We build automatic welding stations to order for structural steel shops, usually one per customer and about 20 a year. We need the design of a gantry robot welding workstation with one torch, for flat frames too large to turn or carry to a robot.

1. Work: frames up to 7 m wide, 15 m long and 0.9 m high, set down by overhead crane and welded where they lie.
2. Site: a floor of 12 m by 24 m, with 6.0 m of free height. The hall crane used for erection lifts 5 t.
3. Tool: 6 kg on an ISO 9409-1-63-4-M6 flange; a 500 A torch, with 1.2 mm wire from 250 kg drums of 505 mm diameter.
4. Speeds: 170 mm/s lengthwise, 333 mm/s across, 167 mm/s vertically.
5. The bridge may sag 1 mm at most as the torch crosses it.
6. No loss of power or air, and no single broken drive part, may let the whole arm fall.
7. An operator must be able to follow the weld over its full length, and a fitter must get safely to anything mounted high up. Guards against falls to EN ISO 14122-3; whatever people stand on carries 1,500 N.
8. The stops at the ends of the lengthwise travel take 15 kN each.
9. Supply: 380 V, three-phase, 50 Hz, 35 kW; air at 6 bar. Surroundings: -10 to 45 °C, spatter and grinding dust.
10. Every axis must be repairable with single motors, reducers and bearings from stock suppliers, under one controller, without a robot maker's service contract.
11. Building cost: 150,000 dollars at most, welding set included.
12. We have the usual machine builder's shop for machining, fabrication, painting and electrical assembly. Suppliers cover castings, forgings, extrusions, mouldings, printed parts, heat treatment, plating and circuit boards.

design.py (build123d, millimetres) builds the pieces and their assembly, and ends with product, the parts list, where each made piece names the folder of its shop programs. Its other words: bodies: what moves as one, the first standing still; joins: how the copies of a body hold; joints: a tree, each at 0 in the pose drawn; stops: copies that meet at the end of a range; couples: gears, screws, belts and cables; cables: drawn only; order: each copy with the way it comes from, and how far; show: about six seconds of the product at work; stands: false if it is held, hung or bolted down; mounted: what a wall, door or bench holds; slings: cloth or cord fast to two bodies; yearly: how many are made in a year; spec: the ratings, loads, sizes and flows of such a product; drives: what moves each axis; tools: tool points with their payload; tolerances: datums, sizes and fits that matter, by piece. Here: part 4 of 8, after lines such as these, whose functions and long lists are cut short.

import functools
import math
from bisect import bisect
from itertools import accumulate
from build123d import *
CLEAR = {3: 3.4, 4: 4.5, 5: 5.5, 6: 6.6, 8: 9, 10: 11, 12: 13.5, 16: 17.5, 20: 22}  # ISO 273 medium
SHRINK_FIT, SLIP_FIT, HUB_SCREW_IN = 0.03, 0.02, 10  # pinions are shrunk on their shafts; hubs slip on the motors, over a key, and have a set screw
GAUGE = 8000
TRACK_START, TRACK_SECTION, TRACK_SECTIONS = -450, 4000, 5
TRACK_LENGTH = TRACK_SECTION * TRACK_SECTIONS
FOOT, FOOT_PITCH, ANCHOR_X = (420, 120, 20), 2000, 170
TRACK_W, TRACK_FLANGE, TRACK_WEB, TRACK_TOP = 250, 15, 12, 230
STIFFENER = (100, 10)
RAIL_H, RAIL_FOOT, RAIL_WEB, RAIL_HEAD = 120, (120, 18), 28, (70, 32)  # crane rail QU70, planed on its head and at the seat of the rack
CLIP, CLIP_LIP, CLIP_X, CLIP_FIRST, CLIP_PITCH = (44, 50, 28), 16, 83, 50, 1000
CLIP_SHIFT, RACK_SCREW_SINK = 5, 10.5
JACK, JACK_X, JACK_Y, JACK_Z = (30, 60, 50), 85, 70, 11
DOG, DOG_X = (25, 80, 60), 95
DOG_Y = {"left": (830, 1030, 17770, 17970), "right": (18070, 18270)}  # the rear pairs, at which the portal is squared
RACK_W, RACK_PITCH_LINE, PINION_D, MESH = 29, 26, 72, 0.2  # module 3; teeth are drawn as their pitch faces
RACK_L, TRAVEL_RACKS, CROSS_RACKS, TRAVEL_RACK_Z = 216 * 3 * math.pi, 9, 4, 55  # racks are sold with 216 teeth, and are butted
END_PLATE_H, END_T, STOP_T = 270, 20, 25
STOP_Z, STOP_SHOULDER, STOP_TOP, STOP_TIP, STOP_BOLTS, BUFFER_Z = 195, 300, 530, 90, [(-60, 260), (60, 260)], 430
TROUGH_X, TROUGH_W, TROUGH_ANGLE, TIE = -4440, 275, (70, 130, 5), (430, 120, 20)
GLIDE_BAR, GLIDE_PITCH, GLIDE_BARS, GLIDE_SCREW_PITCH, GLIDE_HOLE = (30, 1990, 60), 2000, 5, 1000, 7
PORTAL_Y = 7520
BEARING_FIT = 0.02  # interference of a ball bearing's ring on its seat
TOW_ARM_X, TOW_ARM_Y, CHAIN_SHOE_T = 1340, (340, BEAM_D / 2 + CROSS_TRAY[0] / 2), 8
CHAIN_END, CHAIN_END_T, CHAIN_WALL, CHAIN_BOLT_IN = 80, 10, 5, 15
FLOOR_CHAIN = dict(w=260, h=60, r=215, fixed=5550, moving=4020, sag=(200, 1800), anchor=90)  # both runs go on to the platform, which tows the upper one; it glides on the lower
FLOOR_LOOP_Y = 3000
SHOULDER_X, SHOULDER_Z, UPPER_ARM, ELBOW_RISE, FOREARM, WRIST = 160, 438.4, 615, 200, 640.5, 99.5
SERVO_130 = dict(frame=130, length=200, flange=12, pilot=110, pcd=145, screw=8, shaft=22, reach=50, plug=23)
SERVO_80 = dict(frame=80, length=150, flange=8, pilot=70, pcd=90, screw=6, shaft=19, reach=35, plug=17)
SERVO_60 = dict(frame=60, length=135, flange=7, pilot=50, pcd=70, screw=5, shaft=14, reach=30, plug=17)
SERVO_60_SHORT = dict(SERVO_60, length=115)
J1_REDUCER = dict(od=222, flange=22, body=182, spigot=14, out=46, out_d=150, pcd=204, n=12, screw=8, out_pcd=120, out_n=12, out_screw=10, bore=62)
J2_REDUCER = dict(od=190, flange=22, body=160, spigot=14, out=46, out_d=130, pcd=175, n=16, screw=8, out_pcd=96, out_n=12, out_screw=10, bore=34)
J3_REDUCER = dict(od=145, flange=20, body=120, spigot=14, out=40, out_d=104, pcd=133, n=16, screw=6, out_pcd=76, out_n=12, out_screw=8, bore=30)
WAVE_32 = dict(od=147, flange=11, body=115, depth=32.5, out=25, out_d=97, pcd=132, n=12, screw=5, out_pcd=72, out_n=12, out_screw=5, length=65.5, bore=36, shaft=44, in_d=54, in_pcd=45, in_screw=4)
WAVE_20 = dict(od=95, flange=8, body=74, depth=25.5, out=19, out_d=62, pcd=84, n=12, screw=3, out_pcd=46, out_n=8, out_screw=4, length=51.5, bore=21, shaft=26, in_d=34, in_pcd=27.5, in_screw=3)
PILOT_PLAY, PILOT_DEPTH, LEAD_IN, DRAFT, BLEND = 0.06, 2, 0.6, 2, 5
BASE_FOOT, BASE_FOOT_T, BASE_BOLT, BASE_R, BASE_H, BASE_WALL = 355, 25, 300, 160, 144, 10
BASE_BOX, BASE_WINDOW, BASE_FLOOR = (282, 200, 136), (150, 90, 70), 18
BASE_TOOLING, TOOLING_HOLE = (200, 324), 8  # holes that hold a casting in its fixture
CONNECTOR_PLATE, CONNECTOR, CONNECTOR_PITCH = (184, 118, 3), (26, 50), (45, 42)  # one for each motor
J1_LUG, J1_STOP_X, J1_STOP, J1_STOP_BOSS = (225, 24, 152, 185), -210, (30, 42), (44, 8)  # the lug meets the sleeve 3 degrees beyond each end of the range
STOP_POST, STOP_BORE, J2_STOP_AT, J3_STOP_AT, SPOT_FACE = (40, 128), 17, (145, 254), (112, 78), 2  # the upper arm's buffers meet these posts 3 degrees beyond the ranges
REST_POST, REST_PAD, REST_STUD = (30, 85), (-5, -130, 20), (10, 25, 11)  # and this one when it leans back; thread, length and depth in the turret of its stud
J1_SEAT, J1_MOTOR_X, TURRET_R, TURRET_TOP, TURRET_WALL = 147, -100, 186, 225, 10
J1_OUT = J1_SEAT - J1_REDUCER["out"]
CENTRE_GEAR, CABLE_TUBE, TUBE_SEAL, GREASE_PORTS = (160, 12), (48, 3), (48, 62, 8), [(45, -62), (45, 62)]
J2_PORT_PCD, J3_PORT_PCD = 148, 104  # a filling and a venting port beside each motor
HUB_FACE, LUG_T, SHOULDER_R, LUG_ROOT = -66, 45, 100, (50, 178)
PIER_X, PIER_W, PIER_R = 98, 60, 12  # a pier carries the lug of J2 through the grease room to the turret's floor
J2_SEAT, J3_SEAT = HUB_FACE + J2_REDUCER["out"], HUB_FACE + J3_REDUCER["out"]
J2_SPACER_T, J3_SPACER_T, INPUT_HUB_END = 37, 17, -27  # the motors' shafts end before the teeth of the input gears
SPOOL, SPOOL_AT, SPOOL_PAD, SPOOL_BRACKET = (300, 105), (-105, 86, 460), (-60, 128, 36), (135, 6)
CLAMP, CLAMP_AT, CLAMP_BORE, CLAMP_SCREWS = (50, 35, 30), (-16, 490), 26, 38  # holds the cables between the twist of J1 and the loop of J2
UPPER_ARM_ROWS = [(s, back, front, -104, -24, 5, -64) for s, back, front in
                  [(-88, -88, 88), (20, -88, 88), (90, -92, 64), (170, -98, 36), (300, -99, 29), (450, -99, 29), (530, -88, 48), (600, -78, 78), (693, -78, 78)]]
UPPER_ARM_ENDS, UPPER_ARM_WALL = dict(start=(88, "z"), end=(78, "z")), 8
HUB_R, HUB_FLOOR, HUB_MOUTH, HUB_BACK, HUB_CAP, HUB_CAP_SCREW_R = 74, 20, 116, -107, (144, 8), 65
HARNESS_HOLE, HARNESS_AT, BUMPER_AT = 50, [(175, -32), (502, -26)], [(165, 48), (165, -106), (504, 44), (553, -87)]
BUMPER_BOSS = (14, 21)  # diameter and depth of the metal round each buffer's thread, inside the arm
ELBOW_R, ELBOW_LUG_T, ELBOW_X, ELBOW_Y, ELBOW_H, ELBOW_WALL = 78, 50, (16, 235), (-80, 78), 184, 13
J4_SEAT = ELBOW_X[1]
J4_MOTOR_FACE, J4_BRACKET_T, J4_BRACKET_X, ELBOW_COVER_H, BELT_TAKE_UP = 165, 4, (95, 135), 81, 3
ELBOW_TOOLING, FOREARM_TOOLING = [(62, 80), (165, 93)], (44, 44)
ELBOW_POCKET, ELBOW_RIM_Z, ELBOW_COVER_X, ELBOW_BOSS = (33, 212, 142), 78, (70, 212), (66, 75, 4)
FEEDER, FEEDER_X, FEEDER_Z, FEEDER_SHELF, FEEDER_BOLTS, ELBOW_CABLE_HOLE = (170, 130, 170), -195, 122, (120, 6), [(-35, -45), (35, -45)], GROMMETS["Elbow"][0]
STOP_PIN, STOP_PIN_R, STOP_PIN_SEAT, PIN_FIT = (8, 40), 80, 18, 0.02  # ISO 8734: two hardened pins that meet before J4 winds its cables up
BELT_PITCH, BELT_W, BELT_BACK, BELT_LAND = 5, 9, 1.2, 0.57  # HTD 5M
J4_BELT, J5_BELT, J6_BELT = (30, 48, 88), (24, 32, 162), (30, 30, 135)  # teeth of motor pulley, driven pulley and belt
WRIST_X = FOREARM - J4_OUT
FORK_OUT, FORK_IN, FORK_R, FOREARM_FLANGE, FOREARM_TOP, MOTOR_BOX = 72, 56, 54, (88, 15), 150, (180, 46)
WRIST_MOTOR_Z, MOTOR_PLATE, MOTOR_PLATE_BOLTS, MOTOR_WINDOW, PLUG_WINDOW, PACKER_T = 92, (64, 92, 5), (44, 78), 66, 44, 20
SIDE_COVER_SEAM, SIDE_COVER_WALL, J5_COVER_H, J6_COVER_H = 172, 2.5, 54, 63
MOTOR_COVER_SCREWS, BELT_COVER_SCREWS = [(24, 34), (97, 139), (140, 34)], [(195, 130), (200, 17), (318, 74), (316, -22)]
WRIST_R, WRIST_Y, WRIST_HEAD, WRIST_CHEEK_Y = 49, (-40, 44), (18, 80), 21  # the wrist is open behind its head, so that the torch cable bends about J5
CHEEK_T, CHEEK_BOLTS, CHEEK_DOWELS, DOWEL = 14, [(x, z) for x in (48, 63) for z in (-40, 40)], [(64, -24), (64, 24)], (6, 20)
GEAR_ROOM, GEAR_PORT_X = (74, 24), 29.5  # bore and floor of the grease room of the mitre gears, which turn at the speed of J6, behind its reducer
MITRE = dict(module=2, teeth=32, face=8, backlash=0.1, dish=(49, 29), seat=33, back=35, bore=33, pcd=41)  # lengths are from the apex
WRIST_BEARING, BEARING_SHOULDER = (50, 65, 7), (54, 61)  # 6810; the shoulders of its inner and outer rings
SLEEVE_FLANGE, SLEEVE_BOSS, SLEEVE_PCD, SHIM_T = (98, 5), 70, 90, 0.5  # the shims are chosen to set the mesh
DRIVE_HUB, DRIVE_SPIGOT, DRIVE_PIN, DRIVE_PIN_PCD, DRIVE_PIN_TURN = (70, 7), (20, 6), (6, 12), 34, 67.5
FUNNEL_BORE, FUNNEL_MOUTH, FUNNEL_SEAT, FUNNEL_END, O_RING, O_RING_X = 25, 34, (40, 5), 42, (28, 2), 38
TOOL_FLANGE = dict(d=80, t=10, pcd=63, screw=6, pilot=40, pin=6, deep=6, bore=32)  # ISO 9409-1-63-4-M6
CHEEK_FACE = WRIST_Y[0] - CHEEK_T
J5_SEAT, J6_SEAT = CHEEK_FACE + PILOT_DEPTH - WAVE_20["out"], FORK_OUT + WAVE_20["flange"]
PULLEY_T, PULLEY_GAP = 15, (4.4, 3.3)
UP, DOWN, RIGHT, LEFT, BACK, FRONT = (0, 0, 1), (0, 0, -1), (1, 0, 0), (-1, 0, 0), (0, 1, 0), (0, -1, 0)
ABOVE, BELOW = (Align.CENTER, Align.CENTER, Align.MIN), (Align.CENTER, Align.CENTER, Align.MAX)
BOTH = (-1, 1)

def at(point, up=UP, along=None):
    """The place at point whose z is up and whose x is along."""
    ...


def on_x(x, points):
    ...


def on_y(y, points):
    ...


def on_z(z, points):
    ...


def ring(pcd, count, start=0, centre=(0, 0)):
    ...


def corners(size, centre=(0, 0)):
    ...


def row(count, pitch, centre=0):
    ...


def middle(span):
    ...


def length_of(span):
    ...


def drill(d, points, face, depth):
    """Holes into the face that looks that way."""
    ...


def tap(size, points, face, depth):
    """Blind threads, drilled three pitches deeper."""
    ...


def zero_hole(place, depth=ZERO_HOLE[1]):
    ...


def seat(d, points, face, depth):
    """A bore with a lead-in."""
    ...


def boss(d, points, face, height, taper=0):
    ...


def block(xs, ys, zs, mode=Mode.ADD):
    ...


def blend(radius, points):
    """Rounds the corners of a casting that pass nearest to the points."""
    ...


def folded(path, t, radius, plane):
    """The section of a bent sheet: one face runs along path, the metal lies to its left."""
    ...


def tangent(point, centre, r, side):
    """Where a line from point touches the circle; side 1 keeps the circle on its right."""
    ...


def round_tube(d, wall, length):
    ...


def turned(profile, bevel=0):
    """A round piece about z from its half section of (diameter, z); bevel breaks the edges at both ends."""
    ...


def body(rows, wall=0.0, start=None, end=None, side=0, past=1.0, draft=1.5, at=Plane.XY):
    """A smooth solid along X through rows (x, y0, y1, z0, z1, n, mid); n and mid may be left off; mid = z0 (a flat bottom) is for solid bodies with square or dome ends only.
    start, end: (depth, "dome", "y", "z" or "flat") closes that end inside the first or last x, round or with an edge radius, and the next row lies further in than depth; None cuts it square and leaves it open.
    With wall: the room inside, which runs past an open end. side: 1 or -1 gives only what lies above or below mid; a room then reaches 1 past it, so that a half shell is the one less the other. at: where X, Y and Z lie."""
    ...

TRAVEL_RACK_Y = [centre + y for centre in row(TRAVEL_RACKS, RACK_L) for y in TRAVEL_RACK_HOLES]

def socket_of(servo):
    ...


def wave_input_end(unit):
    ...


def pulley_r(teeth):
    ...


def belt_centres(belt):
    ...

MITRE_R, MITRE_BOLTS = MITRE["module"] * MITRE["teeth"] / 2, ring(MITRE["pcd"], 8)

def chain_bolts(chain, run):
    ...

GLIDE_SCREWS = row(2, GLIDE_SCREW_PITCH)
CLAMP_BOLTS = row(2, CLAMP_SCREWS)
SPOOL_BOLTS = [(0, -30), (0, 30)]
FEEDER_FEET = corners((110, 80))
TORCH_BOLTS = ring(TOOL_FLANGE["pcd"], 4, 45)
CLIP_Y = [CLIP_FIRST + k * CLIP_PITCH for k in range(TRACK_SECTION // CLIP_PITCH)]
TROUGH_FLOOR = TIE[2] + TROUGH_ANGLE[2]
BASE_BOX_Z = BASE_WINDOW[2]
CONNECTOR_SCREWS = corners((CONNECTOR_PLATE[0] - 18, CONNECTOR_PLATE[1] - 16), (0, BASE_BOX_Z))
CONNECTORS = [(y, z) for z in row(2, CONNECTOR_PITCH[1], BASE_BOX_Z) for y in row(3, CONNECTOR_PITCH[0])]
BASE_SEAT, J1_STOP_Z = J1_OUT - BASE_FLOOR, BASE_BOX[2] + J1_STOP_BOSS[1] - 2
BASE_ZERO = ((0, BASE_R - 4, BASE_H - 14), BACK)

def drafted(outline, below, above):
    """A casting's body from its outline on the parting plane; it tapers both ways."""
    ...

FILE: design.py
@functools.cache
def base_skin():
    with BuildPart() as skin:
        with BuildSketch():
            RectangleRounded(BASE_FOOT, BASE_FOOT, 25)
        extrude(amount=BASE_FOOT_T - 2, taper=DRAFT)
        boss(2 * BASE_R, [(0, 0, 0)], UP, BASE_H, DRAFT)
        with BuildSketch():  # connector box
            with Locations((-BASE_BOX[0] / 2 - 3, 0)):
                RectangleRounded(BASE_BOX[0] + 6, BASE_BOX[1] + 10, 8)
        extrude(amount=BASE_BOX[2], taper=DRAFT)
        blend(BLEND, [(-BASE_R, 0, BASE_BOX[2])] + [p for s in BOTH for p in ((0, s * BASE_R, BASE_FOOT_T), (-BASE_R, s * BASE_BOX[1] / 2, BASE_FOOT_T - 2), (-0.75 * BASE_R, s * BASE_BOX[1] / 2, BASE_BOX_Z))])
        boss(44, on_z(0, corners((BASE_BOLT, BASE_BOLT))), UP, BASE_FOOT_T + 3, DRAFT)
        boss(J1_STOP_BOSS[0], [(J1_STOP_X, 0, BASE_BOX[2])], UP, J1_STOP_BOSS[1], DRAFT)
        inside = 2 * (BASE_R - BASE_WALL - 6)
        add(turned([(0, J1_OUT + 5), (166, J1_OUT + 5), (172, J1_OUT - 2), (inside - 14, J1_OUT - 2), (inside - 6, J1_OUT + 4), (inside, BASE_H), (0, BASE_H)]), mode=Mode.SUBTRACT)
    return skin.part


@functools.cache
def base_room():
    back = BASE_WALL - BASE_BOX[0]
    with BuildPart() as room:
        boss(2 * (BASE_R - BASE_WALL), [(0, 0, 0)], UP, BASE_SEAT - 3, DRAFT)
        fillet(room.edges().sort_by(Axis.Z)[-1], 10)
        with Locations(((back - BASE_R - 4) / 2, 0, BASE_BOX[2] / 2)):
            add(rounded_box(-back - BASE_R - 4, BASE_BOX[1] - 2 * BASE_WALL, BASE_BOX[2] - 2 * BASE_WALL))
        with Locations((-BASE_R + 10, 0, 44)):
            add(rounded_box(70, 120, 56))
        with BuildSketch(Plane.YZ.offset(back + 8)):
            with Locations((0, BASE_BOX_Z)):
                RectangleRounded(*BASE_WINDOW[:2], 12)
        extrude(amount=-30)
    return room.part


def rounded_box(x, y, z, radius=6):
    with BuildPart() as box:
        Box(x, y, z)
        fillet(box.edges(), radius)
    return box.part


def make_base():
    unit = J1_REDUCER
    with BuildPart() as base:
        add(base_skin())
        add(base_room(), mode=Mode.SUBTRACT)
        split(bisect_by=Plane.YZ.offset(-BASE_BOX[0]), keep=Keep.TOP)
        drill(180, [(0, 0, J1_OUT + PILOT_DEPTH)], DOWN, 10)
        seat(unit["out_d"], [(0, 0, J1_OUT + PILOT_DEPTH)], UP, PILOT_DEPTH)
        drill(unit["out_pcd"] + 24, [(0, 0, BASE_SEAT)], UP, 10)
        seat(CABLE_TUBE[0], [(0, 0, J1_OUT)], UP, BASE_FLOOR)
        drill(CLEAR[unit["out_screw"]], on_z(J1_OUT, ring(unit["out_pcd"], unit["out_n"])), UP, BASE_FLOOR)
        drill(30, on_z(BASE_FOOT_T, corners((BASE_BOLT, BASE_BOLT))), DOWN, 10)
        drill(CLEAR[16], on_z(0, corners((BASE_BOLT, BASE_BOLT))), DOWN, BASE_FOOT_T)
        drill(TOOLING_HOLE, on_z(0, corners(BASE_TOOLING)), DOWN, BASE_FOOT_T)
        drill(5, on_x(-BASE_BOX[0], CONNECTOR_SCREWS), LEFT, BASE_WALL + 3)
        drill(J1_STOP[0] + 4, [(J1_STOP_X, 0, J1_STOP_Z)], DOWN, 10)
        drill(16, [(J1_STOP_X, 0, J1_STOP_Z)], UP, J1_STOP_BOSS[1] + BASE_WALL)
        zero_hole(BASE_ZERO)
    return base.part


def stop_tube(size):
    return round_tube(size[0], (size[0] - STOP_BORE) / 2, size[1])


def make_stop_sleeve():
    return stop_tube(J1_STOP)


def make_stop_post():
    return stop_tube(STOP_POST)


def make_rest_post():
    (flats, height), (thread, stud, sunk) = REST_POST, REST_STUD
    with BuildPart() as post:
        with BuildSketch():
            RegularPolygon(flats / 2, 6, major_radius=False)
        extrude(amount=height)
        tap(thread, [(0, 0, 0)], DOWN, stud - sunk + 2)
    return post.part


def make_connector_plate():
    with BuildPart() as plate:
        with BuildSketch(Plane.YZ):
            with Locations((0, BASE_BOX_Z)):
                RectangleRounded(*CONNECTOR_PLATE[:2], 6)
            with Locations(*CONNECTOR_SCREWS):
                Circle(CLEAR[5] / 2, mode=Mode.SUBTRACT)
            with Locations(*CONNECTORS):
                Circle(CONNECTOR[0] / 2 - 3, mode=Mode.SUBTRACT)
        extrude(amount=-CONNECTOR_PLATE[2])
    return plate.part


def make_cable_tube():
    d, wall = CABLE_TUBE
    top = TURRET_TOP + 8
    return turned([(d - 2 * wall, BASE_SEAT), (d + 0.05, BASE_SEAT), (d + 0.05, J1_OUT - 2), (d, J1_OUT), (d, top), (d - 2 * wall, top)], 0.6)


SHOULDER = (SHOULDER_X, SHOULDER_Z)
J2_MOTOR_FACE = J2_SEAT + LUG_T
J2_PORTS, J3_PORTS = ring(J2_PORT_PCD, 2, 90, SHOULDER), ring(J3_PORT_PCD, 2, 90)
SPOOL_PAD_BOLTS = [(SPOOL_PAD[0] + x, SPOOL_PAD[1]) for x in (-18, 18)]
J2_STOP_Y, J3_STOP_Y = J2_SEAT + 3 + SPOT_FACE, SPOT_FACE - 12
TURRET_ZEROS = [((0, TURRET_R, J1_SEAT + 7), BACK), ((SHOULDER_X + SHOULDER_R + 2, 14, SHOULDER_Z), RIGHT)]


def top_pad(place, z):
    """A tongue on the turret's roof, which tapers from the parting to a round end."""
    x, y, r = place
    side = 1 if y > 0 else -1
    with BuildSketch(Plane.XY.offset(z)) as pad:
        Polygon((x - side * (r + 6), 0), (x + side * (r + 6), 0), tangent((x + side * (r + 6), 0), (x, y), r, -1), tangent((x - side * (r + 6), 0), (x, y), r, 1), align=None)
        with Locations((x, y)):
            Circle(r)
    return pad.sketch


@functools.cache
def turret_skin():
    root = TURRET_TOP - 35
    with BuildSketch(Plane.XZ) as lug:
        back, front = (LUG_ROOT[0], root), (LUG_ROOT[1], root)
        Polygon(back, front, tangent(front, SHOULDER, SHOULDER_R + 2, -1), tangent(back, SHOULDER, SHOULDER_R + 2, 1), align=None)
        with Locations(SHOULDER):
            Circle(SHOULDER_R + 2)
    with BuildSketch(Plane.XZ) as stop:
        with Locations((J1_LUG[0], middle(J1_LUG[2:]))):
            RectangleRounded(J1_LUG[0] - TURRET_R + TURRET_WALL, length_of(J1_LUG[2:]), 4, align=(Align.MAX, Align.CENTER))
    with BuildPart() as skin:
        with BuildSketch(Plane.XZ) as drum:
            Polygon((0, J1_SEAT), (TURRET_R, J1_SEAT), (TURRET_R, TURRET_TOP - 12), (0, TURRET_TOP - 4), align=None)
            fillet(drum.vertices().group_by(Axis.X)[-1].sort_by(Axis.Y)[-1], 14)
        revolve(axis=Axis.Z)
        add(drafted(lug.sketch, J2_SEAT + 3, J2_MOTOR_FACE - 3))
        boss(2 * SHOULDER_R, [(SHOULDER_X, 0, SHOULDER_Z)], FRONT, -J2_SEAT, DRAFT)
        boss(176, [(SHOULDER_X, 0, SHOULDER_Z)], BACK, J2_MOTOR_FACE, DRAFT)
        blend(BLEND / 2, [(SHOULDER_X, J2_MOTOR_FACE - 3, SHOULDER_Z - 87)])
        boss(166, [(J1_MOTOR_X, 0, root)], UP, TURRET_TOP - root)
        boss(78, [(0, 0, root)], UP, TURRET_TOP - root)
        for pad in (SPOOL_PAD, REST_PAD):
            extrude(top_pad(pad, root), amount=TURRET_TOP - root)
        add(drafted(stop.sketch, -J1_LUG[1] / 2, J1_LUG[1] / 2))
    return skin.part


@functools.cache
def turret_room():
    mouth, wall, top = J1_REDUCER["body"] / 2 - 4, TURRET_R - TURRET_WALL, TURRET_TOP - 16
    with BuildPart() as room:
        with BuildSketch(Plane.XZ) as half:
            Polygon((0, J1_SEAT), (mouth, J1_SEAT), (mouth, J1_SEAT + 24), (114, J1_SEAT + 23), (126, J1_SEAT + 12), (wall, J1_SEAT + 13), (wall, top - 7), (0, top), align=None)
            fillet(half.vertices().filter_by_position(Axis.X, PIER_X, wall), 8)
        revolve(axis=Axis.Z)
        with BuildSketch(Plane.XY.offset(J1_SEAT)):
            with Locations((PIER_X, 0)):
                RectangleRounded(TURRET_R, PIER_W, PIER_R, align=(Align.MIN, Align.CENTER))
        extrude(amount=TURRET_TOP - J1_SEAT, mode=Mode.SUBTRACT)
        fillet(room.edges(Select.NEW), BLEND)
    return room.part


def make_turret():
    j1, j2, motor = J1_REDUCER, J2_REDUCER, SERVO_130
    with BuildPart() as turret:
        add(turret_skin())
        add(turret_room(), mode=Mode.SUBTRACT)
        seat(j1["body"], [(0, 0, J1_SEAT)], DOWN, 26)
        tap(j1["screw"], on_z(J1_SEAT, ring(j1["pcd"], j1["n"])), DOWN, 15)
        seat(motor["pilot"], [(J1_MOTOR_X, 0, TURRET_TOP)], UP, 26)
        drill(motor["screw"], on_z(TURRET_TOP, ring(motor["pcd"], 4, 45, (J1_MOTOR_X, 0))), UP, 26)
        seat(TUBE_SEAL[1], [(0, 0, TURRET_TOP)], UP, TUBE_SEAL[2])
        drill(CABLE_TUBE[0] + 4, [(0, 0, TURRET_TOP)], UP, 26)
        drill(8, on_z(TURRET_TOP, SPOOL_PAD_BOLTS + GREASE_PORTS), UP, 26)
        seat(j2["body"], on_y(J2_SEAT, [SHOULDER]), FRONT, 28)
        tap(j2["screw"], on_y(J2_SEAT, ring(j2["pcd"], j2["n"], 0, SHOULDER)), FRONT, 15)
        seat(motor["pilot"], on_y(J2_MOTOR_FACE, [SHOULDER]), BACK, LUG_T)
        drill(motor["screw"], on_y(J2_MOTOR_FACE, ring(motor["pcd"], 4, 45, SHOULDER)), BACK, LUG_T - 28)
        drill(8, on_y(J2_MOTOR_FACE, J2_PORTS), BACK, LUG_T - 28)
        drill(STOP_POST[0] + 2, on_y(J2_STOP_Y, [J2_STOP_AT]), BACK, 2 * SPOT_FACE)
        tap(16, on_y(J2_STOP_Y, [J2_STOP_AT]), FRONT, 25)
        tap(REST_STUD[0], [(*REST_PAD[:2], TURRET_TOP)], UP, REST_STUD[2] + 3)
        for place in TURRET_ZEROS:
            zero_hole(place)
    return turret.part


def motor_spacer(servo, t):
    """The casting's face lies on z = 0, and the motor below."""
    with BuildPart() as spacer:
        with BuildSketch():
            RectangleRounded(servo["frame"], servo["frame"], 5)
        extrude(amount=-t)
        add(turned([(0, 0), (servo["pilot"] - PILOT_PLAY, 0), (servo["pilot"] - PILOT_PLAY, 3), (0, 3)]))
        drill(servo["pilot"] - 20, [(0, 0, 3)], UP, t + 3)
        seat(servo["pilot"], [(0, 0, -t)], DOWN, 4)
        drill(CLEAR[servo["screw"]], on_z(0, ring(servo["pcd"], 4, 45)), UP, t)
    return spacer.part


def make_j2_spacer():
    return motor_spacer(SERVO_130, J2_SPACER_T)


def make_j3_spacer():
    return motor_spacer(SERVO_80, J3_SPACER_T)


def make_spool_bracket():
    w, t = SPOOL_BRACKET
    y = SPOOL_AT[1]
    with BuildPart() as bracket:
        extrude(folded([(y - t, SPOOL_AT[2] + 50), (y - t, TURRET_TOP), (SPOOL_PAD[1] + 22, TURRET_TOP)], t, 8, Plane.YZ.offset(SPOOL_AT[0] - 20)), amount=w, dir=RIGHT)
        drill(CLEAR[8], on_z(TURRET_TOP, SPOOL_PAD_BOLTS), DOWN, t)
        drill(CLEAR[8], [(SPOOL_AT[0], y, SPOOL_AT[2] + z) for _, z in SPOOL_BOLTS], BACK, t)
        drill(5, [(CLAMP_AT[0] + x, y, CLAMP_AT[1]) for x in CLAMP_BOLTS], BACK, t)
    return bracket.part


HUBS = [((0, 0), J2_REDUCER), ((UPPER_ARM, 0), J3_REDUCER)]
UPPER_ARM_MID = UPPER_ARM_ROWS[0][6]
UPPER_ARM_ZEROS = [((0, HUB_R, -HUB_FLOOR / 2), BACK), ((UPPER_ARM, -HUB_R, -HUB_FLOOR / 2), FRONT)]


@functools.cache
def upper_arm_skin():
    """Along x from J2; the reducers' outputs lie on z = 0."""
    with BuildPart() as skin:
        add(body(UPPER_ARM_ROWS, **UPPER_ARM_ENDS))
        for centre, _ in HUBS:
            boss(2 * HUB_R + 2, [(*centre, UPPER_ARM_MID + 12)], UP, PILOT_DEPTH - UPPER_ARM_MID - 12, DRAFT)
            boss(2 * HUB_R + 2, [(*centre, UPPER_ARM_MID - 12)], DOWN, UPPER_ARM_MID - 12 - HUB_BACK, DRAFT)
        blend(BLEND, [(x, HUB_R, UPPER_ARM_ROWS[0][4] - 4) for (x, _), _ in HUBS])
        for x, y in BUMPER_AT:
            boss(26, [(x, y, UPPER_ARM_MID)], FRONT if y > 0 else BACK, 24)
    return skin.part


@functools.cache
def upper_arm_room():
    with BuildPart() as room:
        add(body(UPPER_ARM_ROWS, UPPER_ARM_WALL, **UPPER_ARM_ENDS))
        for centre, _ in HUBS:
            with Locations((*centre, HUB_BACK)):  # the ring that the cap is screwed to
                Cylinder(HUB_R - 2, 18, align=ABOVE, mode=Mode.SUBTRACT)
            boss(HUB_MOUTH, [(*centre, HUB_BACK)], UP, -HUB_BACK - HUB_FLOOR)
        boss(HARNESS_HOLE, on_z(UPPER_ARM_MID, HARNESS_AT), UP, 50)
        for x, y in BUMPER_AT:
            drill(BUMPER_BOSS[0], [(x, y, UPPER_ARM_MID)], BACK if y > 0 else FRONT, BUMPER_BOSS[1])
    return room.part


def make_upper_arm():
    with BuildPart() as arm:
        add(upper_arm_skin())
        add(upper_arm_room(), mode=Mode.SUBTRACT)
        for centre, unit in HUBS:
            seat(unit["out_d"], [(*centre, PILOT_DEPTH)], UP, PILOT_DEPTH)
            drill(CLEAR[unit["out_screw"]], on_z(0, ring(unit["out_pcd"], unit["out_n"], 0, centre)), UP, HUB_FLOOR)
            tap(4, on_z(HUB_BACK, ring(2 * HUB_CAP_SCREW_R, 4, 45, centre)), DOWN, 10)
        drill(TOOLING_HOLE, on_z(HUB_BACK, HARNESS_AT), DOWN, UPPER_ARM_MID - HUB_BACK)
        for x, y in BUMPER_AT:
            tap(6, [(x, y, UPPER_ARM_MID)], BACK if y > 0 else FRONT, 12)
        for place in UPPER_ARM_ZEROS:
            zero_hole(place)
    return arm.part


def make_hub_cap():
    d, h = HUB_CAP
    with BuildPart() as cap:
        Cylinder(d / 2, h, align=ABOVE)
        fillet(cap.edges().sort_by(Axis.Z)[-1], 2)
        drill(HUB_MOUTH, [(0, 0, 0)], DOWN, h - 3)
        with Locations(*on_z(h, ring(2 * HUB_CAP_SCREW_R, 4, 45))):
            CounterBoreHole(CLEAR[4] / 2, 4, 4)
    return cap.part


J3_MOTOR_FACE = J3_SEAT + ELBOW_LUG_T
ELBOW_Z = (ELBOW_RISE - ELBOW_H / 2, ELBOW_RISE + ELBOW_H / 2)
J4_MOTOR_Y = belt_centres(J4_BELT)
J4_BRACKET_BOLTS = [(x, ELBOW_RISE + side * ELBOW_RIM_Z) for x in J4_BRACKET_X for side in BOTH]

ELBOW_COVER_BOLTS = [(x, ELBOW_RISE + side * ELBOW_RIM_Z) for x in ELBOW_COVER_X for side in BOTH]
ELBOW_BOX_X = (ELBOW_X[0] + ELBOW_BOSS[2], ELBOW_X[1] - ELBOW_BOSS[2])
ELBOW_ZEROS = [((-ELBOW_R, 18, 0), LEFT), ((ELBOW_BOX_X[1] - 12, ELBOW_Y[0], ELBOW_RISE), FRONT)]


@functools.cache
def elbow_skin():
    """About J3, with J4 along x above it."""
    toe, heel = (ELBOW_BOX_X[1] - 20, ELBOW_Z[0] + 6), (ELBOW_BOX_X[0] + 6, ELBOW_Z[0] + 20)
    with BuildSketch(Plane.XZ) as lug:
        Polygon(tangent(toe, (0, 0), ELBOW_R + 2, 1), toe, heel, tangent(heel, (0, 0), ELBOW_R + 2, -1), align=None)
        Circle(ELBOW_R + 2)
    with BuildSketch(Plane.XZ) as box:
        with Locations((middle(ELBOW_BOX_X), ELBOW_RISE)):
            RectangleRounded(length_of(ELBOW_BOX_X), ELBOW_H, 16)
    with BuildPart() as skin:
        add(drafted(lug.sketch, -12, 12))
        add(drafted(box.sketch, *ELBOW_Y))
        boss(2 * ELBOW_R, [(0, 0, 0)], FRONT, -J3_SEAT, DRAFT)
        boss(2 * ELBOW_R, [(0, 0, 0)], BACK, J3_MOTOR_FACE, DRAFT)
        blend(BLEND, [(0, y, ELBOW_R) for y in (-12, 12)])
        boss(2 * ELBOW_BOSS[0], [(ELBOW_X[0], 0, ELBOW_RISE)], RIGHT, 12)
        boss(2 * ELBOW_BOSS[1], [(ELBOW_X[1], 0, ELBOW_RISE)], LEFT, 12)
    return skin.part


@functools.cache
def elbow_room():
    x0, x1, height = ELBOW_POCKET
    with BuildPart() as room:
        with BuildSketch(Plane.XZ.offset(-ELBOW_Y[0] - ELBOW_WALL)):
            with Locations(((x0 + x1) / 2, ELBOW_RISE)):
                RectangleRounded(x1 - x0, height, 14)
        extrude(amount=ELBOW_WALL - length_of(ELBOW_Y))
        fillet(room.faces().sort_by(Axis.Y)[0].edges(), 6)
    return room.part


def make_elbow():
    j3, j4, motor = J3_REDUCER, WAVE_32, SERVO_80
    with BuildPart() as elbow:
        add(elbow_skin())
        add(elbow_room(), mode=Mode.SUBTRACT)
        seat(j3["body"], [(0, J3_SEAT, 0)], FRONT, 28)
        tap(j3["screw"], on_y(J3_SEAT, ring(j3["pcd"], j3["n"])), FRONT, 13)
        seat(motor["pilot"], [(0, J3_MOTOR_FACE, 0)], BACK, ELBOW_LUG_T)
        tap(motor["screw"], on_y(J3_MOTOR_FACE, ring(motor["pcd"], 4, 45)), BACK, 14)
        drill(8, on_y(J3_MOTOR_FACE, J3_PORTS), BACK, ELBOW_LUG_T - 28)
        seat(j4["body"], [(J4_SEAT, 0, ELBOW_RISE)], RIGHT, J4_SEAT - ELBOW_POCKET[1])
        tap(j4["screw"], on_x(J4_SEAT, ring(j4["pcd"], j4["n"], 15, (0, ELBOW_RISE))), RIGHT, 11)
        drill(ELBOW_CABLE_HOLE, [(ELBOW_X[0], 0, ELBOW_RISE)], LEFT, ELBOW_POCKET[0] - ELBOW_X[0])
        drill(8, [(ELBOW_X[0], y, ELBOW_RISE + z) for y, z in FEEDER_BOLTS], LEFT, ELBOW_POCKET[0] - ELBOW_X[0])
        drill(STOP_PIN[0] - PIN_FIT, [(ELBOW_BOX_X[1], 0, ELBOW_RISE - STOP_PIN_R)], RIGHT, STOP_PIN_SEAT)
        drill(TOOLING_HOLE, on_y(-12, ELBOW_TOOLING), FRONT, 24)
        tap(5, on_y(ELBOW_Y[1], J4_BRACKET_BOLTS), BACK, 10)
        tap(4, on_y(ELBOW_Y[1], ELBOW_COVER_BOLTS), BACK, 10)
        drill(STOP_POST[0] + 2, on_y(J3_STOP_Y, [J3_STOP_AT]), BACK, 2 * SPOT_FACE)
        drill(16, on_y(J3_STOP_Y, [J3_STOP_AT]), FRONT, 24)
        for place in ELBOW_ZEROS:
            zero_hole(place)
    return elbow.part


def make_j4_bracket():
    t, x, y = J4_BRACKET_T, J4_MOTOR_FACE + J4_BRACKET_T, ELBOW_Y[1]
    with BuildPart() as bracket:
        extrude(folded([(J4_BRACKET_X[0] - 10, y), (x, y), (x, J4_MOTOR_Y + 34)], t, 4, Plane.XY.offset(ELBOW_RISE)), amount=ELBOW_RIM_Z + 6, both=True)
        drill(CLEAR[5], on_y(y, J4_BRACKET_BOLTS), FRONT, t)
        with BuildSketch(Plane.YZ.offset(x)):  # slots to tighten the belt
            with Locations((J4_MOTOR_Y, ELBOW_RISE)):
                SlotOverall(SERVO_60["pilot"] + 0.3 + BELT_TAKE_UP, SERVO_60["pilot"] + 0.3)
                with Locations(*ring(SERVO_60["pcd"], 4, 45)):
                    SlotOverall(CLEAR[5] + BELT_TAKE_UP, CLEAR[5])
        extrude(amount=-t, mode=Mode.SUBTRACT)
    return bracket.part


def side_cover(outline, height, screws):
    """A lid over an outline in XY, open at z = 0, with a deep boss for each screw."""
    with BuildPart() as cover:
        extrude(outline, amount=height)
        fillet(cover.faces().sort_by(Axis.Z)[-1].edges(), 5)
        extrude(offset(outline, -SIDE_COVER_WALL, mode=Mode.PRIVATE), amount=height - SIDE_COVER_WALL, mode=Mode.SUBTRACT)
        boss(12, on_z(0, screws), UP, height - 1)
        with Locations(*on_z(height, screws)):
            CounterBoreHole(CLEAR[4] / 2, 4, height - 4)
    return cover.part


def make_elbow_cover():
    with BuildSketch() as outline:
        with Locations((middle(ELBOW_BOX_X), 0)):
            RectangleRounded(length_of(ELBOW_BOX_X) - 6, ELBOW_H - 6, 13)
    with BuildPart() as cover:
        add(side_cover(outline.sketch, ELBOW_COVER_H, [(x, z - ELBOW_RISE) for x, z in ELBOW_COVER_BOLTS]))
        with BuildSketch(Plane.XZ.offset(-ELBOW_H / 2)):  # the slot passes over the motor's cable
            with Locations((J4_MOTOR_FACE + socket_of(SERVO_60)[2], 0)):
                SlotCenterToCenter(2 * (J4_MOTOR_Y - ELBOW_Y[1]), 16, rotation=90)
        extrude(amount=8, mode=Mode.SUBTRACT)
    return cover.part


def make_feeder_shelf():
    w, t = FEEDER_SHELF
    x, z = ELBOW_X[0], FEEDER_Z
    with BuildPart() as shelf:
        extrude(folded([(FEEDER_X - FEEDER[0] / 2, z), (x, z), (x, ELBOW_RISE - 30)], t, 6, Plane.XZ), amount=w / 2, both=True)
        drill(CLEAR[8], [(x, y, ELBOW_RISE + dz) for y, dz in FEEDER_BOLTS], RIGHT, t)
        drill(CLEAR[6], [(FEEDER_X + dx, y, z) for dx, y in FEEDER_FEET], DOWN, t)
    return shelf.part


def pulley_blank(teeth, unit):
    tip = 2 * (pulley_r(teeth) - BELT_LAND)
    return turned([(unit["bore"], -PULLEY_T), (tip, -PULLEY_T), (tip, PILOT_DEPTH), (unit["in_d"], PILOT_DEPTH), (unit["in_d"], 0), (unit["bore"], 0)])


def hollow_pulley(teeth, unit):
    """It sits on the reducer's input end, which lies on z = 0."""
    with BuildPart() as pulley:
        add(pulley_blank(teeth, unit))
        with BuildSketch():
            with PolarLocations(pulley_r(teeth) - BELT_LAND, teeth):
                SlotOverall(*PULLEY_GAP)
        extrude(amount=-PULLEY_T, mode=Mode.SUBTRACT)
        with PolarLocations(unit["in_pcd"] / 2, 6):
            Hole(CLEAR[unit["in_screw"]] / 2)
    return pulley.part


def make_j4_pulley():
    return hollow_pulley(J4_BELT[1], WAVE_32)


def make_j5_pulley():
    return hollow_pulley(J5_BELT[1], WAVE_20)


def make_j6_pulley():
    return hollow_pulley(J6_BELT[1], WAVE_20)


LINER_D = WAVE_32["bore"] - 2


def make_j4_liner():
    back, front = wave_input_end(WAVE_32) - WAVE_32["out"] - 22, FOREARM_FLANGE[1]
    return turned([(LINER_D - 3, back), (LINER_D, back), (LINER_D, 4), (LINER_D + 2.08, 4), (LINER_D + 2.08, front), (LINER_D - 3, front)], 0.4)


J5_MOTOR_X, J6_MOTOR_X = [WRIST_X - math.sqrt(belt_centres(belt) ** 2 - WRIST_MOTOR_Z ** 2) for belt in (J5_BELT, J6_BELT)]
WRIST_MOTORS = [(J5_MOTOR_X, -1), (J6_MOTOR_X, 1)]
WRIST_CENTRE, MOTOR_SEAT = (WRIST_X, 0), FORK_OUT + PACKER_T
FOREARM_ZEROS = [((FOREARM_FLANGE[1] / 2, -FORK_OUT, 0), FRONT), ((WRIST_X, middle((FORK_IN, FORK_OUT)), -FORK_R - 1), DOWN)]


def fork_outline(plane, inset, rear):
    top, throat, r = (MOTOR_BOX[0], FOREARM_TOP - inset), (150, 18 + inset), FORK_R - inset
    with BuildSketch(plane) as outline:
        Polygon(*rear, throat, tangent(throat, WRIST_CENTRE, r, -1), tangent(top, WRIST_CENTRE, r, 1), top, align=None)
        with Locations(WRIST_CENTRE):
            Circle(r)
    return outline.sketch


@functools.cache
def forearm_skin():
    """Along x from the output of J4."""
    with BuildPart() as skin:
        add(drafted(fork_outline(Plane.XZ, -2.5, [(6, FOREARM_TOP + 2.5), (6, -56), (45, -56)]), -FORK_OUT, FORK_OUT))
        with BuildSketch(Plane.YZ.offset(-PILOT_DEPTH)):
            Circle(FOREARM_FLANGE[0])
            Rectangle(2 * FORK_OUT, 2 * FOREARM_FLANGE[0], mode=Mode.INTERSECT)  # flats, for the casting to lie on
        extrude(amount=FOREARM_FLANGE[1] + PILOT_DEPTH)
    return skin.part


@functools.cache
def forearm_room():
    nose, floor = MOTOR_BOX
    flange = FOREARM_FLANGE[1]
    with BuildPart() as room:
        with BuildSketch(Plane.XZ) as throat:  # between the prongs
            Polygon((flange, floor), (flange, -110), (WRIST_X + 90, -110), (WRIST_X + 90, FOREARM_TOP + 30), (nose, FOREARM_TOP + 30), (nose, floor), align=None)
            fillet(throat.vertices().sort_by_distance((flange, floor))[0], 4)
        extrude(amount=FORK_IN, both=True)
        with Locations(((flange + nose - 4) / 2, 0, WRIST_MOTOR_Z + 4)):  # motor box
            add(rounded_box(nose - flange - 14, 2 * FORK_IN, 82))
        for x, side in WRIST_MOTORS:
            boss(PLUG_WINDOW, [(x, side * (MOTOR_SEAT + socket_of(SERVO_60_SHORT)[2]), floor - 5)], UP, 20)
            with BuildSketch(Plane.XZ):
                with Locations((x, WRIST_MOTOR_Z)):
                    RectangleRounded(MOTOR_WINDOW, MOTOR_WINDOW, 6)
            extrude(amount=-side * FORK_OUT)
    return room.part


def make_forearm():
    j4, j5 = WAVE_32, WAVE_20
    floor = J5_SEAT + j5["flange"]
    with BuildPart() as forearm:
        add(forearm_skin())
        add(forearm_room(), mode=Mode.SUBTRACT)
        seat(j4["out_d"], [(-PILOT_DEPTH, 0, 0)], LEFT, PILOT_DEPTH)
        drill(j4["shaft"] + 2, [(0, 0, 0)], LEFT, 3)
        drill(LINER_D + 2, [(0, 0, 0)], LEFT, FOREARM_FLANGE[1])
        drill(CLEAR[j4["out_screw"]], on_x(0, ring(j4["out_pcd"], j4["out_n"])), LEFT, FOREARM_FLANGE[1])
        drill(STOP_PIN[0] - PIN_FIT, [(-PILOT_DEPTH, 0, STOP_PIN_R)], LEFT, STOP_PIN_SEAT)
        drill(j5["od"] + 1, on_y(-FORK_OUT, [WRIST_CENTRE]), FRONT, FORK_OUT + floor)
        seat(j5["body"], on_y(floor, [WRIST_CENTRE]), FRONT, FORK_OUT - FORK_IN)
        drill(j5["screw"], on_y(floor, ring(j5["pcd"], j5["n"], 15, WRIST_CENTRE)), FRONT, FORK_OUT - FORK_IN)
        seat(j5["body"], on_y(FORK_OUT, [WRIST_CENTRE]), BACK, FORK_OUT - FORK_IN)
        tap(j5["screw"], on_y(FORK_OUT, ring(j5["pcd"], j5["n"], 15, WRIST_CENTRE)), BACK, 10)
        for place in FOREARM_ZEROS:
            zero_hole(place)
        for x, side in WRIST_MOTORS:
            tap(4, on_y(side * FORK_OUT, corners(MOTOR_PLATE_BOLTS, (x, WRIST_MOTOR_Z)) + MOTOR_COVER_SCREWS + BELT_COVER_SCREWS), (0, side, 0), 12)
            drill(TOOLING_HOLE, on_y(-side * FORK_OUT, corners(FOREARM_TOOLING, (x, WRIST_MOTOR_Z))), (0, -side, 0), FORK_OUT - FORK_IN)
    return forearm.part


def make_motor_plate():
    with BuildPart() as plate:
        with BuildSketch():
            RectangleRounded(*MOTOR_PLATE[:2], 4)
            Circle(SERVO_60["pilot"] / 2 + 0.15, mode=Mode.SUBTRACT)
            with GridLocations(*MOTOR_PLATE_BOLTS, 2, 2):  # slots to tighten the belt
                SlotOverall(5 + BELT_TAKE_UP, 5, mode=Mode.SUBTRACT)
            with PolarLocations(SERVO_60["pcd"] / 2, 4, 45):
                Circle(SERVO_60["screw"] / 2, mode=Mode.SUBTRACT)
        extrude(amount=MOTOR_PLATE[2])
    return plate.part


def make_motor_packer():
    with BuildPart() as packer:
        Box(MOTOR_PLATE[0] - 4, 12, PACKER_T, align=ABOVE)
        with GridLocations(MOTOR_PLATE_BOLTS[0], 1, 2, 1):
            Hole(CLEAR[4] / 2)
    return packer.part


def forearm_cover(side, height, rear):
    """One of the two lids on a prong; it opens toward the prong at z = 0."""
    seam = SIDE_COVER_SEAM
    with BuildPart() as cover:
        add(side_cover(fork_outline(Plane.XY, 1.5, [(17, FOREARM_TOP - 1.5), (17, 19.5)]), height, MOTOR_COVER_SCREWS + BELT_COVER_SCREWS))
        split(bisect_by=Plane.YZ.offset(seam - 0.3 if rear else seam + 0.3), keep=Keep.BOTTOM if rear else Keep.TOP)
        if side > 0:
            mirror(about=Plane.XZ, mode=Mode.REPLACE)
    return cover.part


def make_j5_motor_cover():
    return forearm_cover(-1, J5_COVER_H, True)


def make_j5_belt_cover():
    return forearm_cover(-1, J5_COVER_H, False)


def make_j6_motor_cover():
    return forearm_cover(1, J6_COVER_H, True)


def make_j6_belt_cover():
    return forearm_cover(1, J6_COVER_H, False)


SLEEVE_BOLTS = ring(SLEEVE_PCD, 4, 45)
WRIST_ZEROS = [((0, middle((WRIST_CHEEK_Y, WRIST_Y[1])), -WRIST_R), DOWN), ((WRIST_HEAD[1] - 10, 0, WRIST_R), UP)]
DOWEL_DEPTH = DOWEL[1] - CHEEK_T + 1


def wrist_outline(y):
    with BuildSketch(Plane.XZ.offset(-y)) as outline:
        Circle(WRIST_R)
        Rectangle(WRIST_HEAD[1], 2 * WRIST_R, align=(Align.MIN, Align.CENTER))
    return outline.sketch


def make_wrist():
    """About J5, with J6 along x."""
    (bore, floor), (back, front), (funnel, deep) = GEAR_ROOM, WRIST_HEAD, FUNNEL_SEAT
    with BuildPart() as wrist:
        extrude(wrist_outline(WRIST_Y[1]), amount=length_of(WRIST_Y), dir=FRONT)
        block((-WRIST_R, back), (WRIST_Y[0], WRIST_CHEEK_Y), (-WRIST_R, WRIST_R), Mode.SUBTRACT)
        seat(bore, [(0, WRIST_Y[1], 0)], BACK, WRIST_Y[1] - floor)
        tap(4, on_y(WRIST_Y[1], SLEEVE_BOLTS), BACK, 9)
        seat(bore, [(front, 0, 0)], RIGHT, front - floor)
        tap(4, on_x(front, SLEEVE_BOLTS), RIGHT, 9)
        drill(funnel, [(floor, 0, 0)], RIGHT, deep)
        drill(FUNNEL_MOUTH + 2, [(back, 0, 0)], LEFT, floor - back)
        tap(5, on_y(WRIST_Y[0], CHEEK_BOLTS), FRONT, 13)
        drill(DOWEL[0] - PIN_FIT, on_y(WRIST_Y[0], CHEEK_DOWELS), FRONT, DOWEL_DEPTH)
        for side in BOTH:
            drill(8, [(GEAR_PORT_X, 0, side * WRIST_R)], (0, 0, side), WRIST_R - bore / 2 + 1)
        for place in WRIST_ZEROS:
            zero_hole(place)
    return wrist.part


def make_wrist_cheek():
    """It is screwed to the output of J5 before the wrist is screwed to it."""
    unit = WAVE_20
    with BuildPart() as cheek:
        extrude(wrist_outline(WRIST_Y[0]), amount=CHEEK_T, dir=FRONT)
        seat(unit["out_d"], [(0, CHEEK_FACE, 0)], FRONT, PILOT_DEPTH)
        drill(unit["shaft"] + 2, [(0, CHEEK_FACE, 0)], FRONT, PILOT_DEPTH + 3)
        with Locations(*[at(p, BACK) for p in on_y(WRIST_Y[0], ring(unit["out_pcd"], unit["out_n"]))]):
            CounterBoreHole(CLEAR[4] / 2, 4, 4, CHEEK_T)
        with Locations(*[at(p, FRONT) for p in on_y(CHEEK_FACE, CHEEK_BOLTS)]):
            CounterBoreHole(CLEAR[5] / 2, 5, 5, CHEEK_T)
        drill(DOWEL[0] - PIN_FIT, on_y(CHEEK_FACE, CHEEK_DOWELS), FRONT, CHEEK_T)
    return cheek.part


O_RING_GROOVE = (TOOL_FLANGE["bore"] - 1.7 * O_RING[1], 1.3 * O_RING[1])


def funnel_blank():
    floor, (d, deep), nose = GEAR_ROOM[1], FUNNEL_SEAT, TOOL_FLANGE["bore"] - 0.4
    return turned([(FUNNEL_MOUTH, floor - deep), (d + 0.05, floor - deep), (d + 0.05, floor), (nose, floor), (nose, FUNNEL_END), (FUNNEL_BORE, FUNNEL_END), (FUNNEL_BORE, floor + 6),
                   (FUNNEL_BORE + 3, floor - 1)], 0.5)


def make_cable_funnel():
    """It stands still, from the wrist's back into the hollow shaft of J6, and shuts the grease room."""
    root, width = O_RING_GROOVE
    with BuildPart() as funnel:
        add(funnel_blank())
        with BuildSketch(Plane.XY.offset(O_RING_X)):
            Circle(TOOL_FLANGE["bore"] / 2)
            Circle(root / 2, mode=Mode.SUBTRACT)
        extrude(amount=width / 2, both=True, mode=Mode.SUBTRACT)
    return funnel.part


def bearing_sleeve(face):
    """It carries a mitre gear's two bearings, and lies on a shim on the wrist's face, so far from the apex."""
    bore, width, spigot, start = WRIST_BEARING[1] - BEARING_FIT, WRIST_BEARING[2], GEAR_ROOM[0] - PILOT_PLAY, MITRE["back"]
    (d, t), under, end, shoulder = SLEEVE_FLANGE, face + SHIM_T, face + WRIST_BEARING[2], BEARING_SHOULDER[1]
    with BuildPart() as sleeve:
        add(turned([(bore, start), (spigot - 6, start), (spigot, start + 3), (spigot, under), (d, under), (d, under + t), (SLEEVE_BOSS, under + t), (SLEEVE_BOSS, end), (bore, end),
                    (bore, end - width), (shoulder, end - width), (shoulder, start + width), (bore, start + width)], 0.4))
        drill(CLEAR[4], on_z(under + t, SLEEVE_BOLTS), UP, t)
    return sleeve.part


def make_pinion_sleeve():
    return bearing_sleeve(WRIST_Y[1])


def make_flange_sleeve():
    return bearing_sleeve(WRIST_HEAD[1])


def make_mesh_shim():
    with BuildPart() as shim:
        with BuildSketch():
            Circle(SLEEVE_FLANGE[0] / 2)
            Circle(GEAR_ROOM[0] / 2 + 0.25, mode=Mode.SUBTRACT)
            with Locations(*SLEEVE_BOLTS):
                Circle(CLEAR[4] / 2, mode=Mode.SUBTRACT)
        extrude(amount=SHIM_T)
    return shim.part


JOURNAL, PINION_HUB_END = WRIST_BEARING[0] + BEARING_FIT / 2, WRIST_Y[1] + WRIST_BEARING[2] + 2
DRIVE_PINS, PIN_SOCKETS = [ring(DRIVE_PIN_PCD, 2, side * DRIVE_PIN_TURN) for side in (1, -1)]


def make_pinion_hub():
    (spigot, deep), shoulder, end = DRIVE_SPIGOT, WRIST_Y[1] + WRIST_BEARING[2], PINION_HUB_END
    with BuildPart() as hub:
        add(turned([(0, MITRE["seat"]), (JOURNAL, MITRE["seat"]), (JOURNAL, shoulder), (BEARING_SHOULDER[0], shoulder), (BEARING_SHOULDER[0], end), (spigot, end), (spigot, end - deep), (0, end - deep)], 0.5))
        tap(4, on_z(MITRE["seat"], MITRE_BOLTS), DOWN, 10)
        drill(DRIVE_PIN[0] + PIN_FIT, on_z(end, PIN_SOCKETS), UP, deep + 0.5)
    return hub.part


def make_drive_hub():
    """It lies on the output of J6's reducer, at z = 0; its spigot carries that side of the wrist, and its pins turn the pinion."""
    (d, t), unit, spigot, end = DRIVE_HUB, WAVE_20, DRIVE_SPIGOT[0] - SLIP_FIT, DRIVE_HUB[1] + DRIVE_SPIGOT[1]
    with BuildPart() as hub:
        add(turned([(unit["out_d"], -PILOT_DEPTH), (d, -PILOT_DEPTH), (d, t), (spigot, t), (spigot, end), (0, end), (0, 1.5), (unit["shaft"] + 1, 1.5), (unit["shaft"] + 1, 0), (unit["out_d"], 0)], 0.5))
        with Locations(*on_z(t, ring(unit["out_pcd"], unit["out_n"]))):
            CounterBoreHole(CLEAR[4] / 2, 4, 4, t)
        drill(DRIVE_PIN[0] - PIN_FIT, on_z(t, DRIVE_PINS), UP, t)
    return hub.part


FLANGE_ZERO = ((-TOOL_FLANGE["d"] / 2, 0, WRIST - TOOL_FLANGE["t"] / 2), LEFT)


def make_tool_flange():
    """The hollow shaft of J6; z is measured from J5."""
    face, shoulder = TOOL_FLANGE, WRIST_HEAD[1] + WRIST_BEARING[2]
    back, floor = WRIST - face["t"], WRIST - face["deep"]
    with BuildPart() as flange:
        add(turned([(face["bore"], MITRE["seat"]), (JOURNAL, MITRE["seat"]), (JOURNAL, shoulder), (BEARING_SHOULDER[0], shoulder), (BEARING_SHOULDER[0], back), (face["d"], back),
                    (face["d"], WRIST), (face["pilot"], WRIST), (face["pilot"], floor), (face["bore"], floor)], 0.6))
        tap(4, on_z(MITRE["seat"], MITRE_BOLTS), DOWN, 10)
        drill(face["screw"], on_z(WRIST, TORCH_BOLTS), UP, face["t"])
        drill(face["pin"], [(face["pcd"] / 2, 0, WRIST)], UP, face["deep"] + 1)
        zero_hole(FLANGE_ZERO)
    return flange.part


# ================================================================ where each copy goes, what holds it, and in which order
PLACES, BODIES, JOINS, JOINTS, COUPLES = {}, {"floor": []}, [], [], []
HERE = Location()


def join(kind, copies, others):
    """Joins each copy to its partner; a shorter list is shared out evenly."""
    count = max(len(copies), len(others))
    JOINS.extend([copies[k * len(copies) // count], others[k * len(others) // count], kind] for k in range(count))


def point(frame, local=(0, 0, 0)):
    return [round(v, 3) for v in (frame * Pos(local)).position]


def heading(frame, local=UP):
    return tuple(round(v, 6) + 0.0 for v in (frame * Pos(local)).position - frame.position)


def hinge(name, on, frame, span=None, moves=None):
    """It turns about the frame's z."""
    JOINTS.append({"name": name, "type": "hinge", "on": on, "moves": moves or name, "at": point(frame), "axis": heading(frame), **({"range": span} if span else {})})


def follow(follower, driver, copies, **how):
    COUPLES.append({"follows": follower, "drive": driver, "between": copies, **how})


class Group:
    """What is built together. Places and ways are given in its frame."""

    def __init__(self, name, body, frame=HERE):
        self.name, self.body, self.frame, self.steps = name, body, frame, []

    def add(self, piece, places, body=None):
        names = []
        for place in places:
            PLACES.setdefault(piece, []).append(self.frame * place)
            names.append(f"{piece}-{len(PLACES[piece])}")
        BODIES.setdefault(body or self.body, []).extend(names)
        return names

    def step(self, names, way, travel):
        """way may be a list of moves."""
        how = {"path": [heading(self.frame, move) for move in way]} if isinstance(way, list) else {"from": heading(self.frame, way), "travel": travel}
        self.steps.append({"put": list(names), **how})

    def fit(self, piece, places, way=UP, travel=300, body=None, **holds):
        names = self.add(piece, places, body)
        self.step(names, way, travel)
        for kind, others in holds.items():
            join(kind, names, others)
        return names

    def butt(self, piece, places, way):
        """Lengths that lie end to end: every other one, then those between."""
        names = self.add(piece, places)
        for half in (names[::2], names[1::2]):
            self.step(half, way, 300)
        return names

    def unit(self, parts, way=UP, travel=300):
        """The parts of a bought unit, each as (piece, place, body), go in together."""
        names = [self.add(piece, [place], body)[0] for piece, place, body in parts]
        self.step(names, way, travel)
        return names

    def screws(self, size, length, points, face, frame=HERE, body=None, beside=None, sunk=0, coat=None):
        """Their heads bear on the face that looks that way. Under a roof they are brought in from beside; short ones are locked."""
        coat = coat or ("nylon patch" if length <= max(12, 2.5 * size) else None)
        way = [heading(frame, Vector(face) * (length + 10)), heading(frame, Vector(beside) * 600)] if beside else heading(frame, face)
        return self.fit(f"Screw M{size}x{length}" + (f" with {coat}" if coat else ""), [frame * at(p, face) for p in points], way, length + sunk + 10, body)

    def nuts(self, size, points, face, frame=HERE, body=None):
        return self.fit(f"Lock nut M{size}", [frame * at(p, face) for p in points], heading(frame, face), 20, body)

    def hub_screw(self, hub, frame, body, travel=15):
        _, shaft, z, size, length = hub
        self.fit(f"Set screw M{size}x{length} with nylon patch", [frame * at((-shaft / 2 - length, 0, z), LEFT)], heading(frame, LEFT), travel, body)

    def grommet(self, kind, places, way, travel=40):
        self.fit(f"{kind} grommet", places, way, travel)

    def earth(self, name, place, on, way=None):
        self.fit("Earth stud", [place], way or heading(place), 40, weld=on)
        EARTHS[name] = (self.body, self.frame * place)

    def take(self, group, way=UP, travel=300):
        self.steps += [{"group": group.name, "steps": group.steps}]
        self.step(["@" + group.name], way, travel)

    def inner(self, name, frame=HERE, body=None):
        return Group(name, body or self.body, self.frame * frame)


def spots(points, turn=0):
    return [Pos(p) * Rot(0, 0, turn) for p in points]


HALF_TURN = Rot(0, 0, 180)
SITE = Group("site", "floor")
PORTAL = Pos(0, PORTAL_Y, 0)
SIDES = {"left": -1, "right": 1}
TRACK_END = TRACK_START + TRACK_LENGTH
FOOT_Y = [TRACK_START + k * FOOT_PITCH for k in range(TRACK_LENGTH // FOOT_PITCH + 1)]
SECTION_Y = [TRACK_START + k * TRACK_SECTION for k in range(TRACK_SECTIONS)]
MOUNTED, RAILS, RACKS, END_STOPS, DRIVE_PARTS, SOCKETS, EARTHS = [], {}, {}, {}, {}, {}, {}


def lay_track(hand, side):
    x, sole_top, girders = side * GAUGE / 2, FOOT[2] + TRACK_FLANGE, []
    feet = SITE.fit("Track foot", spots([(x, y, 0) for y in FOOT_Y]))
    MOUNTED.extend(feet)
    for k, y in enumerate(SECTION_Y):
        section, mid = Group(f"{hand} track section {k + 1}", "floor", Pos(x, y, 0)), TRACK_SECTION / 2
        sole = section.fit("Track sole", [Pos(0, mid, FOOT[2])])
        web = section.fit("Track web", [Pos(0, mid, sole_top)], weld=sole)
        ribs = section.fit("Track stiffener", spots([(s * (TRACK_WEB + STIFFENER[0]) / 2, dy, sole_top) for s in BOTH for dy in row(2, FOOT_PITCH, mid)]), weld=web)
        head = section.fit("Track head", [Pos(0, 0, TRACK_TOP)], weld=web + ribs)
        section.fit("Jack block", [Pos(-side * JACK_X, dy + JACK_Y, TRACK_TOP) for dy in CLIP_Y[::2]], weld=head)
        dogs = [Pos(-side * DOG_X, dy - y, TRACK_TOP) for dy in DOG_Y[hand] if 0 < dy - y < TRACK_SECTION]
        if dogs:
            section.fit("Limit dog", dogs, weld=head)
        SITE.take(section)
        join("weld", sole, feet[2 * k:2 * k + 3])
        if girders:
            join("weld", sole + web + head, girders[-1])
        girders.append(sole + web + head)
    rail = Group(f"{hand} rail", "floor", Pos(x, TRACK_START + TRACK_LENGTH / 2, TRACK_TOP) * Rot(0, 0, 90 - 90 * side))
    RAILS[hand] = rail.fit("Crane rail", [HERE])[0]
    centres = row(TRAVEL_RACKS, RACK_L, TRACK_START + TRACK_LENGTH / 2)
    racks = rail.butt("Travel rack", [Pos(RAIL_WEB / 2, side * y, TRAVEL_RACK_Z) for y in row(TRAVEL_RACKS, RACK_L)], RIGHT)
    RACKS[hand] = racks[bisect(centres, PORTAL_Y - RACK_L / 2)]
    rail.screws(10, 30, [(RACK_SCREW_SINK - RAIL_WEB / 2, y, TRAVEL_RACK_Z + RACK_W / 2) for y in TRAVEL_RACK_Y], LEFT, sunk=RACK_SCREW_SINK)
    SITE.take(rail)
    clips = [(x + s * CLIP_X, y + dy, s) for y in SECTION_Y for dy in CLIP_Y for s in BOTH]
    SITE.fit("Rail clip", [Pos(cx, y, TRACK_TOP) * Rot(0, 0, 90 - 90 * s) for cx, y, s in clips])
    SITE.screws(12, 45, [(cx, y, TRACK_TOP + CLIP[2]) for cx, y, _ in clips], UP)
    SITE.screws(12, 50, [(x - side * (RAIL_FOOT[0] / 2 + 50), y + dy + JACK_Y, TRACK_TOP + JACK_Z) for y in SECTION_Y for dy in CLIP_Y[::2]], (-side, 0, 0))
    ends = [Pos(x, TRACK_START, 0), Pos(x, TRACK_END, 0) * HALF_TURN]
    plates = SITE.fit("Track end", ends, weld=[feet[0], feet[-1]])
    join("weld", plates, girders[0] + girders[-1])
    END_STOPS[hand] = SITE.fit("End stop", [end * Pos(0, -END_T, 0) for end in ends], travel=500)
    for end in ends:
        SITE.screws(16, 45, on_y(-END_T - STOP_T, STOP_BOLTS), FRONT, end)
    if side < 0:
        SITE.earth("track", Pos(x - 80, SECTION_Y[2] + 150, sole_top), girders[2][:1])


FLOOR_CHAIN_FRAME = at((TROUGH_X, FLOOR_LOOP_Y, TROUGH_FLOOR + FLOOR_CHAIN["r"]), RIGHT)

def chain_screws(group, chain, run, frame, length, body=None):
    seat = CHAIN_WALL - chain["r"] if run == "fixed" else chain["r"] + CHAIN_END_T + CHAIN_SHOE_T
    group.screws(6, length, on_y(seat, chain_bolts(chain, run)), BACK, frame, body)


def lay_trough():
    ties, last, anchor = SITE.fit("Trough tie", spots([(TROUGH_X, y, 0) for y in FOOT_Y])), [], FLOOR_LOOP_Y + FLOOR_CHAIN["fixed"]
    MOUNTED.extend(ties)
    for k, y in enumerate(SECTION_Y):
        angles = SITE.fit("Trough angle", [Pos(TROUGH_X + s * TROUGH_W / 2, y + TRACK_SECTION / 2, TIE[2]) * Rot(0, 0, 90 + 90 * s) for s in BOTH])
        for angle, before in zip(angles, last or (None, None)):
            join("weld", [angle], ties[2 * k:2 * k + 3] + ([before] if before else []))
        if 0 < anchor - y < TRACK_SECTION:
            SITE.fit("Chain anchor", [Pos(TROUGH_X, anchor - CHAIN_END / 2, TROUGH_FLOOR)], weld=angles)
        last = angles
    bars = [anchor + (k + 0.5) * GLIDE_PITCH for k in range(GLIDE_BARS)]  # beyond the anchor the upper run glides on these, above the cables
    for s in BOTH:
        SITE.fit("Glide bar", [Pos(TROUGH_X + s * (TROUGH_W / 2 - TROUGH_ANGLE[2]), y, TROUGH_FLOOR) * Rot(0, 0, 90 + 90 * s) for y in bars])
        SITE.screws(6, 16, [(TROUGH_X + s * TROUGH_W / 2, y + dy, TROUGH_FLOOR + GLIDE_BAR[2] / 2) for y in bars for dy in GLIDE_SCREWS], (s, 0, 0))
    SITE.unit([("Floor chain", FLOOR_CHAIN_FRAME, None), ("Floor chain end", FLOOR_CHAIN_FRAME, "portal")], travel=600)
    chain_screws(SITE, FLOOR_CHAIN, "fixed", FLOOR_CHAIN_FRAME, 16)
